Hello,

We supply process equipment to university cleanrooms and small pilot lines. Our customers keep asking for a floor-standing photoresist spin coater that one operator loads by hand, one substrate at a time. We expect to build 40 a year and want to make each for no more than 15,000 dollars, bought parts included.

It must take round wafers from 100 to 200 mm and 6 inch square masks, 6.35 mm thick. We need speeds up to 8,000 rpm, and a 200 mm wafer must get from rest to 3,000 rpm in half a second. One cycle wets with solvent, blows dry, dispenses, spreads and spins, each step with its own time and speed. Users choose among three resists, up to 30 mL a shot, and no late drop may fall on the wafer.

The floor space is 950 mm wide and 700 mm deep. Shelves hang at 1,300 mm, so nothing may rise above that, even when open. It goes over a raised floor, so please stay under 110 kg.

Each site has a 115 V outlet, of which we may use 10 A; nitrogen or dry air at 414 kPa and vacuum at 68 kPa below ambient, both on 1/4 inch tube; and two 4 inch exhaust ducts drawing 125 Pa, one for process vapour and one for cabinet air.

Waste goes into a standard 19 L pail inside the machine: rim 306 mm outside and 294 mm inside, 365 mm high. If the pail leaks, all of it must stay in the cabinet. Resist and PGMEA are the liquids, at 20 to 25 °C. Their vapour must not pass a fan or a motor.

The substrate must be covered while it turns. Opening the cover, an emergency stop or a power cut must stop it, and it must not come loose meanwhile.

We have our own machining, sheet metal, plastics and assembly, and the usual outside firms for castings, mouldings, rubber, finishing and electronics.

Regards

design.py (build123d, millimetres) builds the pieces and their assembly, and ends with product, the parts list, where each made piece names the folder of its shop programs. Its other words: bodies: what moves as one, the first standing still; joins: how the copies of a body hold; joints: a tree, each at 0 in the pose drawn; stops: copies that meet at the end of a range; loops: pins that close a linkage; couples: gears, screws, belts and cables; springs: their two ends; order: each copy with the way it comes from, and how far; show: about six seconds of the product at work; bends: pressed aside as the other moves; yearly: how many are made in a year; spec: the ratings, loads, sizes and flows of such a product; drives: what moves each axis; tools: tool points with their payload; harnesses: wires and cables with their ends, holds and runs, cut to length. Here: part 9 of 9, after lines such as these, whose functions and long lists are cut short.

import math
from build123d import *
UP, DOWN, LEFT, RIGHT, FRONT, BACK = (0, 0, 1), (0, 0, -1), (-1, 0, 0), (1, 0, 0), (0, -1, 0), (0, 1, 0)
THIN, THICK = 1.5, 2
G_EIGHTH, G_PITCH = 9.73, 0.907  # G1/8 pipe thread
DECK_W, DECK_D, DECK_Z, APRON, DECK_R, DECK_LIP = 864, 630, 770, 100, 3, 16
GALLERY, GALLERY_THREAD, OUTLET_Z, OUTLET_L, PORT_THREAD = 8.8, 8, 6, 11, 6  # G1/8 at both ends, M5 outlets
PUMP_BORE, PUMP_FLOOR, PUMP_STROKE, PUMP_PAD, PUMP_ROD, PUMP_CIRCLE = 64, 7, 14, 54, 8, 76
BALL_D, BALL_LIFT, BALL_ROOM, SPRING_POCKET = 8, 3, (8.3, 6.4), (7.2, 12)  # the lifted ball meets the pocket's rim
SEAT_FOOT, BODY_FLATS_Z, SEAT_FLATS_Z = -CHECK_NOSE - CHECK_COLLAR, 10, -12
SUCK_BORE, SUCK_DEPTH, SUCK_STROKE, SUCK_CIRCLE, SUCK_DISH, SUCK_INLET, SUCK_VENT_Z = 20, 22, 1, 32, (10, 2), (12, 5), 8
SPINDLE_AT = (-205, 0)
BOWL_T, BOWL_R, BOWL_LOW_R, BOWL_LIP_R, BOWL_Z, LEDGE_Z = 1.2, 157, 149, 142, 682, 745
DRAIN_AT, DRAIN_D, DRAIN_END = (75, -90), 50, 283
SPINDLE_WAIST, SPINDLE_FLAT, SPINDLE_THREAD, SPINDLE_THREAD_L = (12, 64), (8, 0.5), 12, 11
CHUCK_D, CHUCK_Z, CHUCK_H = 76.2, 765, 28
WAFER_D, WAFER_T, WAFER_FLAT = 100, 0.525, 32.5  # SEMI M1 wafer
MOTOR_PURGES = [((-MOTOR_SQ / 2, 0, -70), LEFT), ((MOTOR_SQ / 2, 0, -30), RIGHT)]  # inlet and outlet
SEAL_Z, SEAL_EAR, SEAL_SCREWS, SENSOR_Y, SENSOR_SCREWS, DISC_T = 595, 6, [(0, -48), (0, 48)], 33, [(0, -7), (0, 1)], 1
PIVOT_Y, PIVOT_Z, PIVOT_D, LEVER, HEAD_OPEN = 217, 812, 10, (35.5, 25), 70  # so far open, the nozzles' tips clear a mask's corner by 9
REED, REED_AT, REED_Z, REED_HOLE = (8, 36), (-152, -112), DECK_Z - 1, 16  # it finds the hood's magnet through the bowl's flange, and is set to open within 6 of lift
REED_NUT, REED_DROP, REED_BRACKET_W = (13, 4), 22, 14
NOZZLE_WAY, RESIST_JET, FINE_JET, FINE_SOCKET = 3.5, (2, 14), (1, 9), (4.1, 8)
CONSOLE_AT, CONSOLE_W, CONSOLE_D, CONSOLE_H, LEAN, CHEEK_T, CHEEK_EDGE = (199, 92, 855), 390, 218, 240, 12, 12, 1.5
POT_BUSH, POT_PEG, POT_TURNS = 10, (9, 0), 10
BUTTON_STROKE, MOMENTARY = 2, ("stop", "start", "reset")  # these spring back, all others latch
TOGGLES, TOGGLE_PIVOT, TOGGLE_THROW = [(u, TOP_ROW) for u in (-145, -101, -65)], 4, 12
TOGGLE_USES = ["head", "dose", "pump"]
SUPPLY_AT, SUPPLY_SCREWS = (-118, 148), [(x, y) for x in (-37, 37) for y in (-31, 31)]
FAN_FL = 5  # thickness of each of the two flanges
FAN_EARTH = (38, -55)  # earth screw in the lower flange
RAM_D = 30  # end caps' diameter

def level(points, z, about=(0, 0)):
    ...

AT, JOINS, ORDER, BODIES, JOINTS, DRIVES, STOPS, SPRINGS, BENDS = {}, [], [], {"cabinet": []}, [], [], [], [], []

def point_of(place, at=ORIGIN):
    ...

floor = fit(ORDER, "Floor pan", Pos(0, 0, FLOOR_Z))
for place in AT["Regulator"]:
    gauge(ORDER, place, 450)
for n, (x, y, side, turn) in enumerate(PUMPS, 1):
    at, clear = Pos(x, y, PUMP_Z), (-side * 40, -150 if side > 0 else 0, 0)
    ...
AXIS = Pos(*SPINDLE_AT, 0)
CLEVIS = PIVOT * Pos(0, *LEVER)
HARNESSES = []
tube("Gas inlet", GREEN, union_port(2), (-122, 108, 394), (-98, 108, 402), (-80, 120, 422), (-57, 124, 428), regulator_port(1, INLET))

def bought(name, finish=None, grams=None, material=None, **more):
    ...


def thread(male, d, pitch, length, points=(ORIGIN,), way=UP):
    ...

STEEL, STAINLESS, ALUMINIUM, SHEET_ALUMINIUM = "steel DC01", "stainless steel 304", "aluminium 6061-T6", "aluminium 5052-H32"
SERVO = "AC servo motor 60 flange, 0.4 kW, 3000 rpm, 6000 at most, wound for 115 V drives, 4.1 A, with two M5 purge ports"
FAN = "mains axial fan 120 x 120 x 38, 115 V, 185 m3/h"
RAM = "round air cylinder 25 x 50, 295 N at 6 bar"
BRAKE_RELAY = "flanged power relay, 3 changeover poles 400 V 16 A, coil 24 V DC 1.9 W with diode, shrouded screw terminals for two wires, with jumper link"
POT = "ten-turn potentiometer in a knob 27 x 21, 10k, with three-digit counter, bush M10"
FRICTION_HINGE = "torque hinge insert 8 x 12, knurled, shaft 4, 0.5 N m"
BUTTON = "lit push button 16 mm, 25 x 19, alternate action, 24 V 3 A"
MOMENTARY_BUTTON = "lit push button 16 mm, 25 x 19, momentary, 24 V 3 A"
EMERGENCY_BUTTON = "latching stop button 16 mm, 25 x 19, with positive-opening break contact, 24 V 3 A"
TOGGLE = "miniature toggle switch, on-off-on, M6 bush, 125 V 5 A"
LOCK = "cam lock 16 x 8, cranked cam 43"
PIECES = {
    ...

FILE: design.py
    "Bearing inner ring": bought("BEARING 6002"),
    "Bearing outer ring": bought("BEARING 6002"),
    "Wave washer": bought("wave spring washer for bearing 6201, 31.6 x 26.4 x 0.4, 50 N", "bright steel", 0.744, "spring steel", flexible=True),
    "Drive pin": bought("ISO2338 3x20"),
    "Spindle nut": bought("precision lock nut M12 x 1, 22 x 8, radial screws", "blackened steel", 16, "alloy steel 42CrMo4", threads=thread(False, SPINDLE_THREAD, 1, 8)),
    "Motor case": bought(SERVO, "black paint", 1131, "aluminium and steel", threads=[t for mouth, way in MOTOR_PURGES for t in thread(False, 5, 0.8, PORT_THREAD, [mouth], -Vector(way))]),
    "Motor shaft": bought(SERVO, "steel", 169, "steel C45"),
    "Belt": bought("endless woven flat belt 10 x 1, 510 long", "black rubber", 6, "rubber", flexible=True),
    "Light barrier": bought("slotted photoelectric sensor, 3 mm gap, 24 V, PNP output", "black plastic", 4, "PBT", threads=thread(False, 3, 0.5, 8, level(SENSOR_SCREWS, 0))),
    "Fan spacer": bought("aluminium spacer 8 x 4.3 x 28", "aluminium", 2.7, "aluminium"),
    "Vacuum seal": bought("PTFE lip seal in a stainless case 8 x 22 x 7, for dry running and vacuum, 25 m/s, 10 bar", "stainless steel", 8, "stainless steel 316 and filled PTFE"),
    "Fan frame": bought(FAN, "black paint", 341, "die-cast aluminium", threads=thread(False, 4, 0.7, FAN_FL, level([FAN_EARTH], 0))),
    "Fan rotor": bought(FAN, "dark grey plastic", 209, "steel hub with pa6 blades"),
    "Fan grille": bought("finger guard for a 120 fan, steel", "chrome", 39, "steel"),
    "Fan leads": bought(FAN, "black plastic", 0.3, "copper wire in pvc"),
    "Wafer": bought("silicon wafer 100 mm", "chrome", 9.6, "silicon", prop=True),
    "Head cylinder": bought(RAM, "aluminium", 189, "stainless steel 304 and aluminium", threads=thread(False, G_EIGHTH, G_PITCH, 5, [(0, RAM_D / 2, z) for z in (-8.5, -105.5)], FRONT)),
    "Head cylinder rod": bought(RAM, "chrome", 106, "stainless steel", threads=thread(True, 10, 1.25, 22, [(0, 0, 28)])),
    "Rod nut": bought("ISO4035 M10x1.25"),
    "Rod clevis": bought("rod clevis ISO 8140 M10x1.25", "zinc steel", 75, "steel", threads=thread(False, 10, 1.25, 20, [(0, 0, -40)])),
    "Clevis pin": bought("grooved clevis pin 10 x 23", "zinc steel", 16, "steel"),
    "E-clip": bought("DIN6799 8"),
    "Shoulder screw": bought("shoulder screw 8 x 16, M6, ISO 7379, 12.9", "black steel", 13, "steel", threads=thread(True, 6, 1, 11, way=DOWN)),
    "Stroke screw": bought("shoulder screw 8 x 20, M6, ISO 7379, 12.9", "black steel", 15, "steel", threads=thread(True, 6, 1, 11, way=DOWN)),
    "Pivot bush": bought("flanged plain bush 10 x 12 x 10, flange 18, plastic", "dark grey plastic", 0.71, "filled pa6 with solid lubricant"),
    "Button body": bought(BUTTON, "black plastic", 9, "PC", threads=thread(True, 16, 1, 14, way=DOWN)),
    "Momentary button body": bought(MOMENTARY_BUTTON, "black plastic", 9, "PC", threads=thread(True, 16, 1, 14, way=DOWN)),
    "Emergency button body": bought(EMERGENCY_BUTTON, "black plastic", 9, "PC", threads=thread(True, 16, 1, 14, way=DOWN)),
    "Grey lens": bought(BUTTON, "#77767c plastic", 1, "PC"),
    "White lens": bought(BUTTON, "#d5d5d0 plastic", 1, "PC"),
    "Red lens": bought(MOMENTARY_BUTTON, "#b0211e plastic", 1, "PC"),
    "Start lens": bought(MOMENTARY_BUTTON, "#d5d5d0 plastic", 1, "PC"),
    "Emergency lens": bought(EMERGENCY_BUTTON, "#b0211e plastic", 1, "PC"),
    "Orange lens": bought(MOMENTARY_BUTTON, "#e0501f plastic", 1, "PC"),
    "Button nut": bought("hex lock nut M16x1, 19 across flats, 2.5 high", "nickel", 2, "brass", threads=thread(False, 16, 1, 2.5)),
    "Toggle switch": bought(TOGGLE, "chrome", 4.2, "brass", threads=thread(True, 6, 0.75, 8, [(0, 0, -THICK)])),
    "Toggle lever": bought(TOGGLE, "chrome", 0.8, "brass"),
    "Toggle nut": bought("panel nut M6x0.75", "nickel", 0.5, "brass", threads=thread(False, 6, 0.75, 2)),
    "Timer switch": bought("three-digit thumbwheel switch, BCD with diodes, snap-in 16 x 13", "black plastic", 8, "ABS"),
    "Tachometer": bought("five-digit LED tachometer display, 24 V 1 W, snap-in 74 x 25", "#14121c plastic", 60, "ABS"),
    "Potentiometer": bought(POT, "black plastic", 16, "PBT and brass", threads=thread(True, POT_BUSH, 0.75, 9, way=DOWN)),
    "Potentiometer nut": bought("panel nut M10x0.75", "nickel", 1.2, "brass", threads=thread(False, POT_BUSH, 0.75, 2)),
    "Knob": bought(POT, "black plastic", 4, "ABS"),
    "Dial face": bought(POT, "aluminium", 0.6, "aluminium"),
    "Power supply": bought("enclosed power supply 24 V 50 W, 2.2 A, 99 x 82 x 30", "aluminium", 230, "aluminium", threads=thread(False, 3, 0.5, 3, level(SUPPLY_SCREWS, 0))),
    "Grommet": bought("rubber grommet for a 26 hole in 2 mm sheet, bore 20", "black rubber", 2.5, "rubber"),
    "Small grommet": bought("rubber grommet for a 10 hole in 1.5 mm sheet, bore 6", "black rubber", 0.6, "rubber"),
    "Reed switch": bought("reed switch in a threaded barrel M8x1 x 36, normally open, 24 V 0.5 A", "stainless steel", 9, STAINLESS, threads=thread(True, REED[0], 1, REED[1], way=DOWN)),
    "Reed switch nut": bought("hex lock nut M8x1, 13 across flats, 4 high", "nickel", 3, "brass", threads=thread(False, REED[0], 1, REED_NUT[1])),
    "Hood magnet": bought("MAGNET 5x8"),
    "Brake relay": bought(BRAKE_RELAY, "dark grey plastic", 120, "PBT"),
    "Brake link": bought(BRAKE_RELAY, "black plastic", 4, "brass and pa6"),
    "Relay stud": bought("STUD M4x12"),
    "Hinge barrel": bought(FRICTION_HINGE, "zinc steel", 3, "zinc die-cast"),
    "Hinge shaft": bought(FRICTION_HINGE, "steel", 2, "hardened steel"),
    "Door stop pin": bought("ISO2338 6x20"),
    "Pane screw": bought("ISO7045 M3x10", "blackened steel"),
    "Lock barrel": bought(LOCK, "chrome", 8, "zinc die-cast", threads=thread(True, 16, 1, 8, way=DOWN)),
    "Lock plug": bought(LOCK, "zinc steel", 17, "zinc die-cast"),
    "Lock nut": bought(LOCK, "zinc steel", 2.2, "zinc steel", threads=thread(False, 16, 1, 2.5)),
    "Board standoff": bought("STANDOFF M3x10"),
    "Clinch nut": bought("CLINCH M4"),
    "Clinch nut M3": bought("CLINCH M3"),
    "Weld stud M3": bought("weld stud M3 x 8, ISO 13918 PT, aluminium", "aluminium", 0.2, SHEET_ALUMINIUM, threads=thread(True, 3, 0.5, 6, [(0, 0, 2)])),
    "Weld stud M4": bought("weld stud M4 x 12, ISO 13918 PT, stainless", "stainless steel", 1.2, STAINLESS, threads=thread(True, 4, 0.7, 10, [(0, 0, 2)])),
    "Clinch stud": bought("STUD M6x15"),
    "Earth stud": bought("STUD M4x12"),
    "Toothed washer": bought("serrated lock washer M4, DIN 6798 A", "zinc steel", 0.15, "spring steel"),
    "Washer M4": bought("ISO7089 M4", "stainless steel"),
    "Washer M5": bought("ISO7089 M5", "stainless steel"),
    "Thick washer M5": bought("washer DIN 7349 M5, A2", "stainless steel", 2.4, "stainless steel 304"),
    "Washer M6": bought("ISO7089 M6"),
    "Spring washer M5": bought("spring lock washer M5, DIN 7980, square section, 5.1 x 8.8 x 1.6", "zinc steel", 0.5, "spring steel"),
    "Locking nut M5": bought("ISO7040 M5"),
    "Locking nut M6": bought("ISO7040 M6"),
    "Set screw M4x6": bought("ISO4026 M4x6"),

    **{name: bought("ISO4032 " + name.split()[-1]) for name in AT if name.startswith("Nut M")},
    **{name: bought("ISO7045 " + name.split()[-1], "stainless steel") for name in AT if name.startswith("Pan screw")},
    **{name: bought("ISO4762 " + name.split()[-1], "stainless steel") for name in AT if name.startswith("Cap screw")},
}

product = {
    "name": "Photoresist spin coater cabinet",
    "yearly": 40,
    "pieces": {name: piece if "bought" in piece else {"folder": name.lower().replace(" ", "_").replace("-", "_"), **piece} for name, piece in PIECES.items()},
    "bodies": BODIES,
    "joins": JOINS,
    "joints": JOINTS,
    "stops": STOPS,
    "loops": [{"between": ["head rod", "head"], "at": point_of(CLEVIS), "axis": list(LEFT)}],
    "couples": [{"follows": "motor", "drive": "spindle", "between": ["Motor pulley-1", "Spindle pulley-1"], "belt": "Belt-1"}],
    "springs": SPRINGS,
    "bends": BENDS,
    "drives": DRIVES,
    "tools": [{"on": "Chuck-1", "at": [*SPINDLE_AT, CHUCK_Z], "payload_kg": 0.35}],  # a mask of 152 x 6.35
    "harnesses": HARNESSES,
    "order": ORDER,
    "show": [
        {"move": {"head": HEAD_OPEN, "lock": 90, "gauge 1": 185, "gauge 2": 30, "gauge 3": 15, "gauge 4": 45}, "seconds": 1.5},  # 414, 70, 30 and 100 kPa
        {"move": {"door": 80, "spindle": -720}, "seconds": 1.1},
        {"move": {"speed knob 5": 240, **{f"{use} toggle": TOGGLE_THROW for use in TOGGLE_USES}}, "seconds": 0.4},
        {"move": {"head": 0, "door": 0}, "seconds": 1.5},
        {"move": {"lock": 0, "start button": BUTTON_STROKE}, "seconds": 0.3},
        {"move": {"start button": 0, "pump 1": PUMP_STROKE, "outlet valve 1": BALL_LIFT, "suck-back 1": SUCK_STROKE, "gauge 5": 90, "gauge 6": 150, "spindle": -1800, "fan": 1440}, "seconds": 0.7},
        {"move": {"pump 1": 0, "outlet valve 1": 0, "inlet valve 1": BALL_LIFT, "suck-back 1": 0, "gauge 5": 0, "gauge 6": 0, "spindle": -5400, "fan": 2880}, "seconds": 0.7, "steady": True},
    ],
    "spec": {
        "size": [DECK_W, DECK_D, CONSOLE_AT[2] + CONSOLE_H],
        "grams": 85000,
        "volts": 115, "watts": 920, "rpm": 8000, "wafer": WAFER_D, "bar": 4.14,
        "meets": ["photoresist", "PGMEA"],
        "wetted": ["Bowl-1", "Bowl floor-1", "Splash ring-1", "Shaft guard-1", "Drain pipe-1", "Pump head-1", "Pump diaphragm-1", "Check valve body-1", "Inlet valve seat-1", "Outlet valve seat-1",
                   "Diaphragm clamp-1", "Check valve spring-1", "Suck-back body-1", "Suck-back diaphragm-1", "Resist nozzle-1", "Fine nozzle-1", "Drain spigot-1", "Drain neck-1", "Drain O-ring-1",
                   "Outlet valve body-1", "Port O-ring-1"],
        "flows": [
            {"of": "air", "bar": 0.68, "in": [*SPINDLE_AT, CHUCK_Z - 3], "out": [*SPINDLE_AT, SEAL_Z - 35], "bore": 1.2},  # chuck vacuum
            {"of": "solvent", "bar": 0, "in": point_of(AXIS, (*DRAIN_AT, BOWL_Z - 10)), "out": point_of(AXIS, (*DRAIN_AT, DRAIN_END + 10)), "bore": 30},  # drain
            {"of": "photoresist", "bar": 4.14, "in": point_of(AT["Inlet valve seat"][0], (0, 0, SEAT_FOOT)), "out": point_of(AT["Liquid fitting"][0], (0, 0, 12)), "bore": RESIST_JET[0],
             "open": {"inlet valve 1": BALL_LIFT, "outlet valve 1": BALL_LIFT}, "shut": {"inlet valve 1": 0, "outlet valve 1": 0}},  # through the first pump
        ],
        "mates": [["Chuck-1", "wafer chuck 76.2", [*SPINDLE_AT, CHUCK_Z], list(UP)], ["Wafer-1", "wafer 100"]],
    },
}
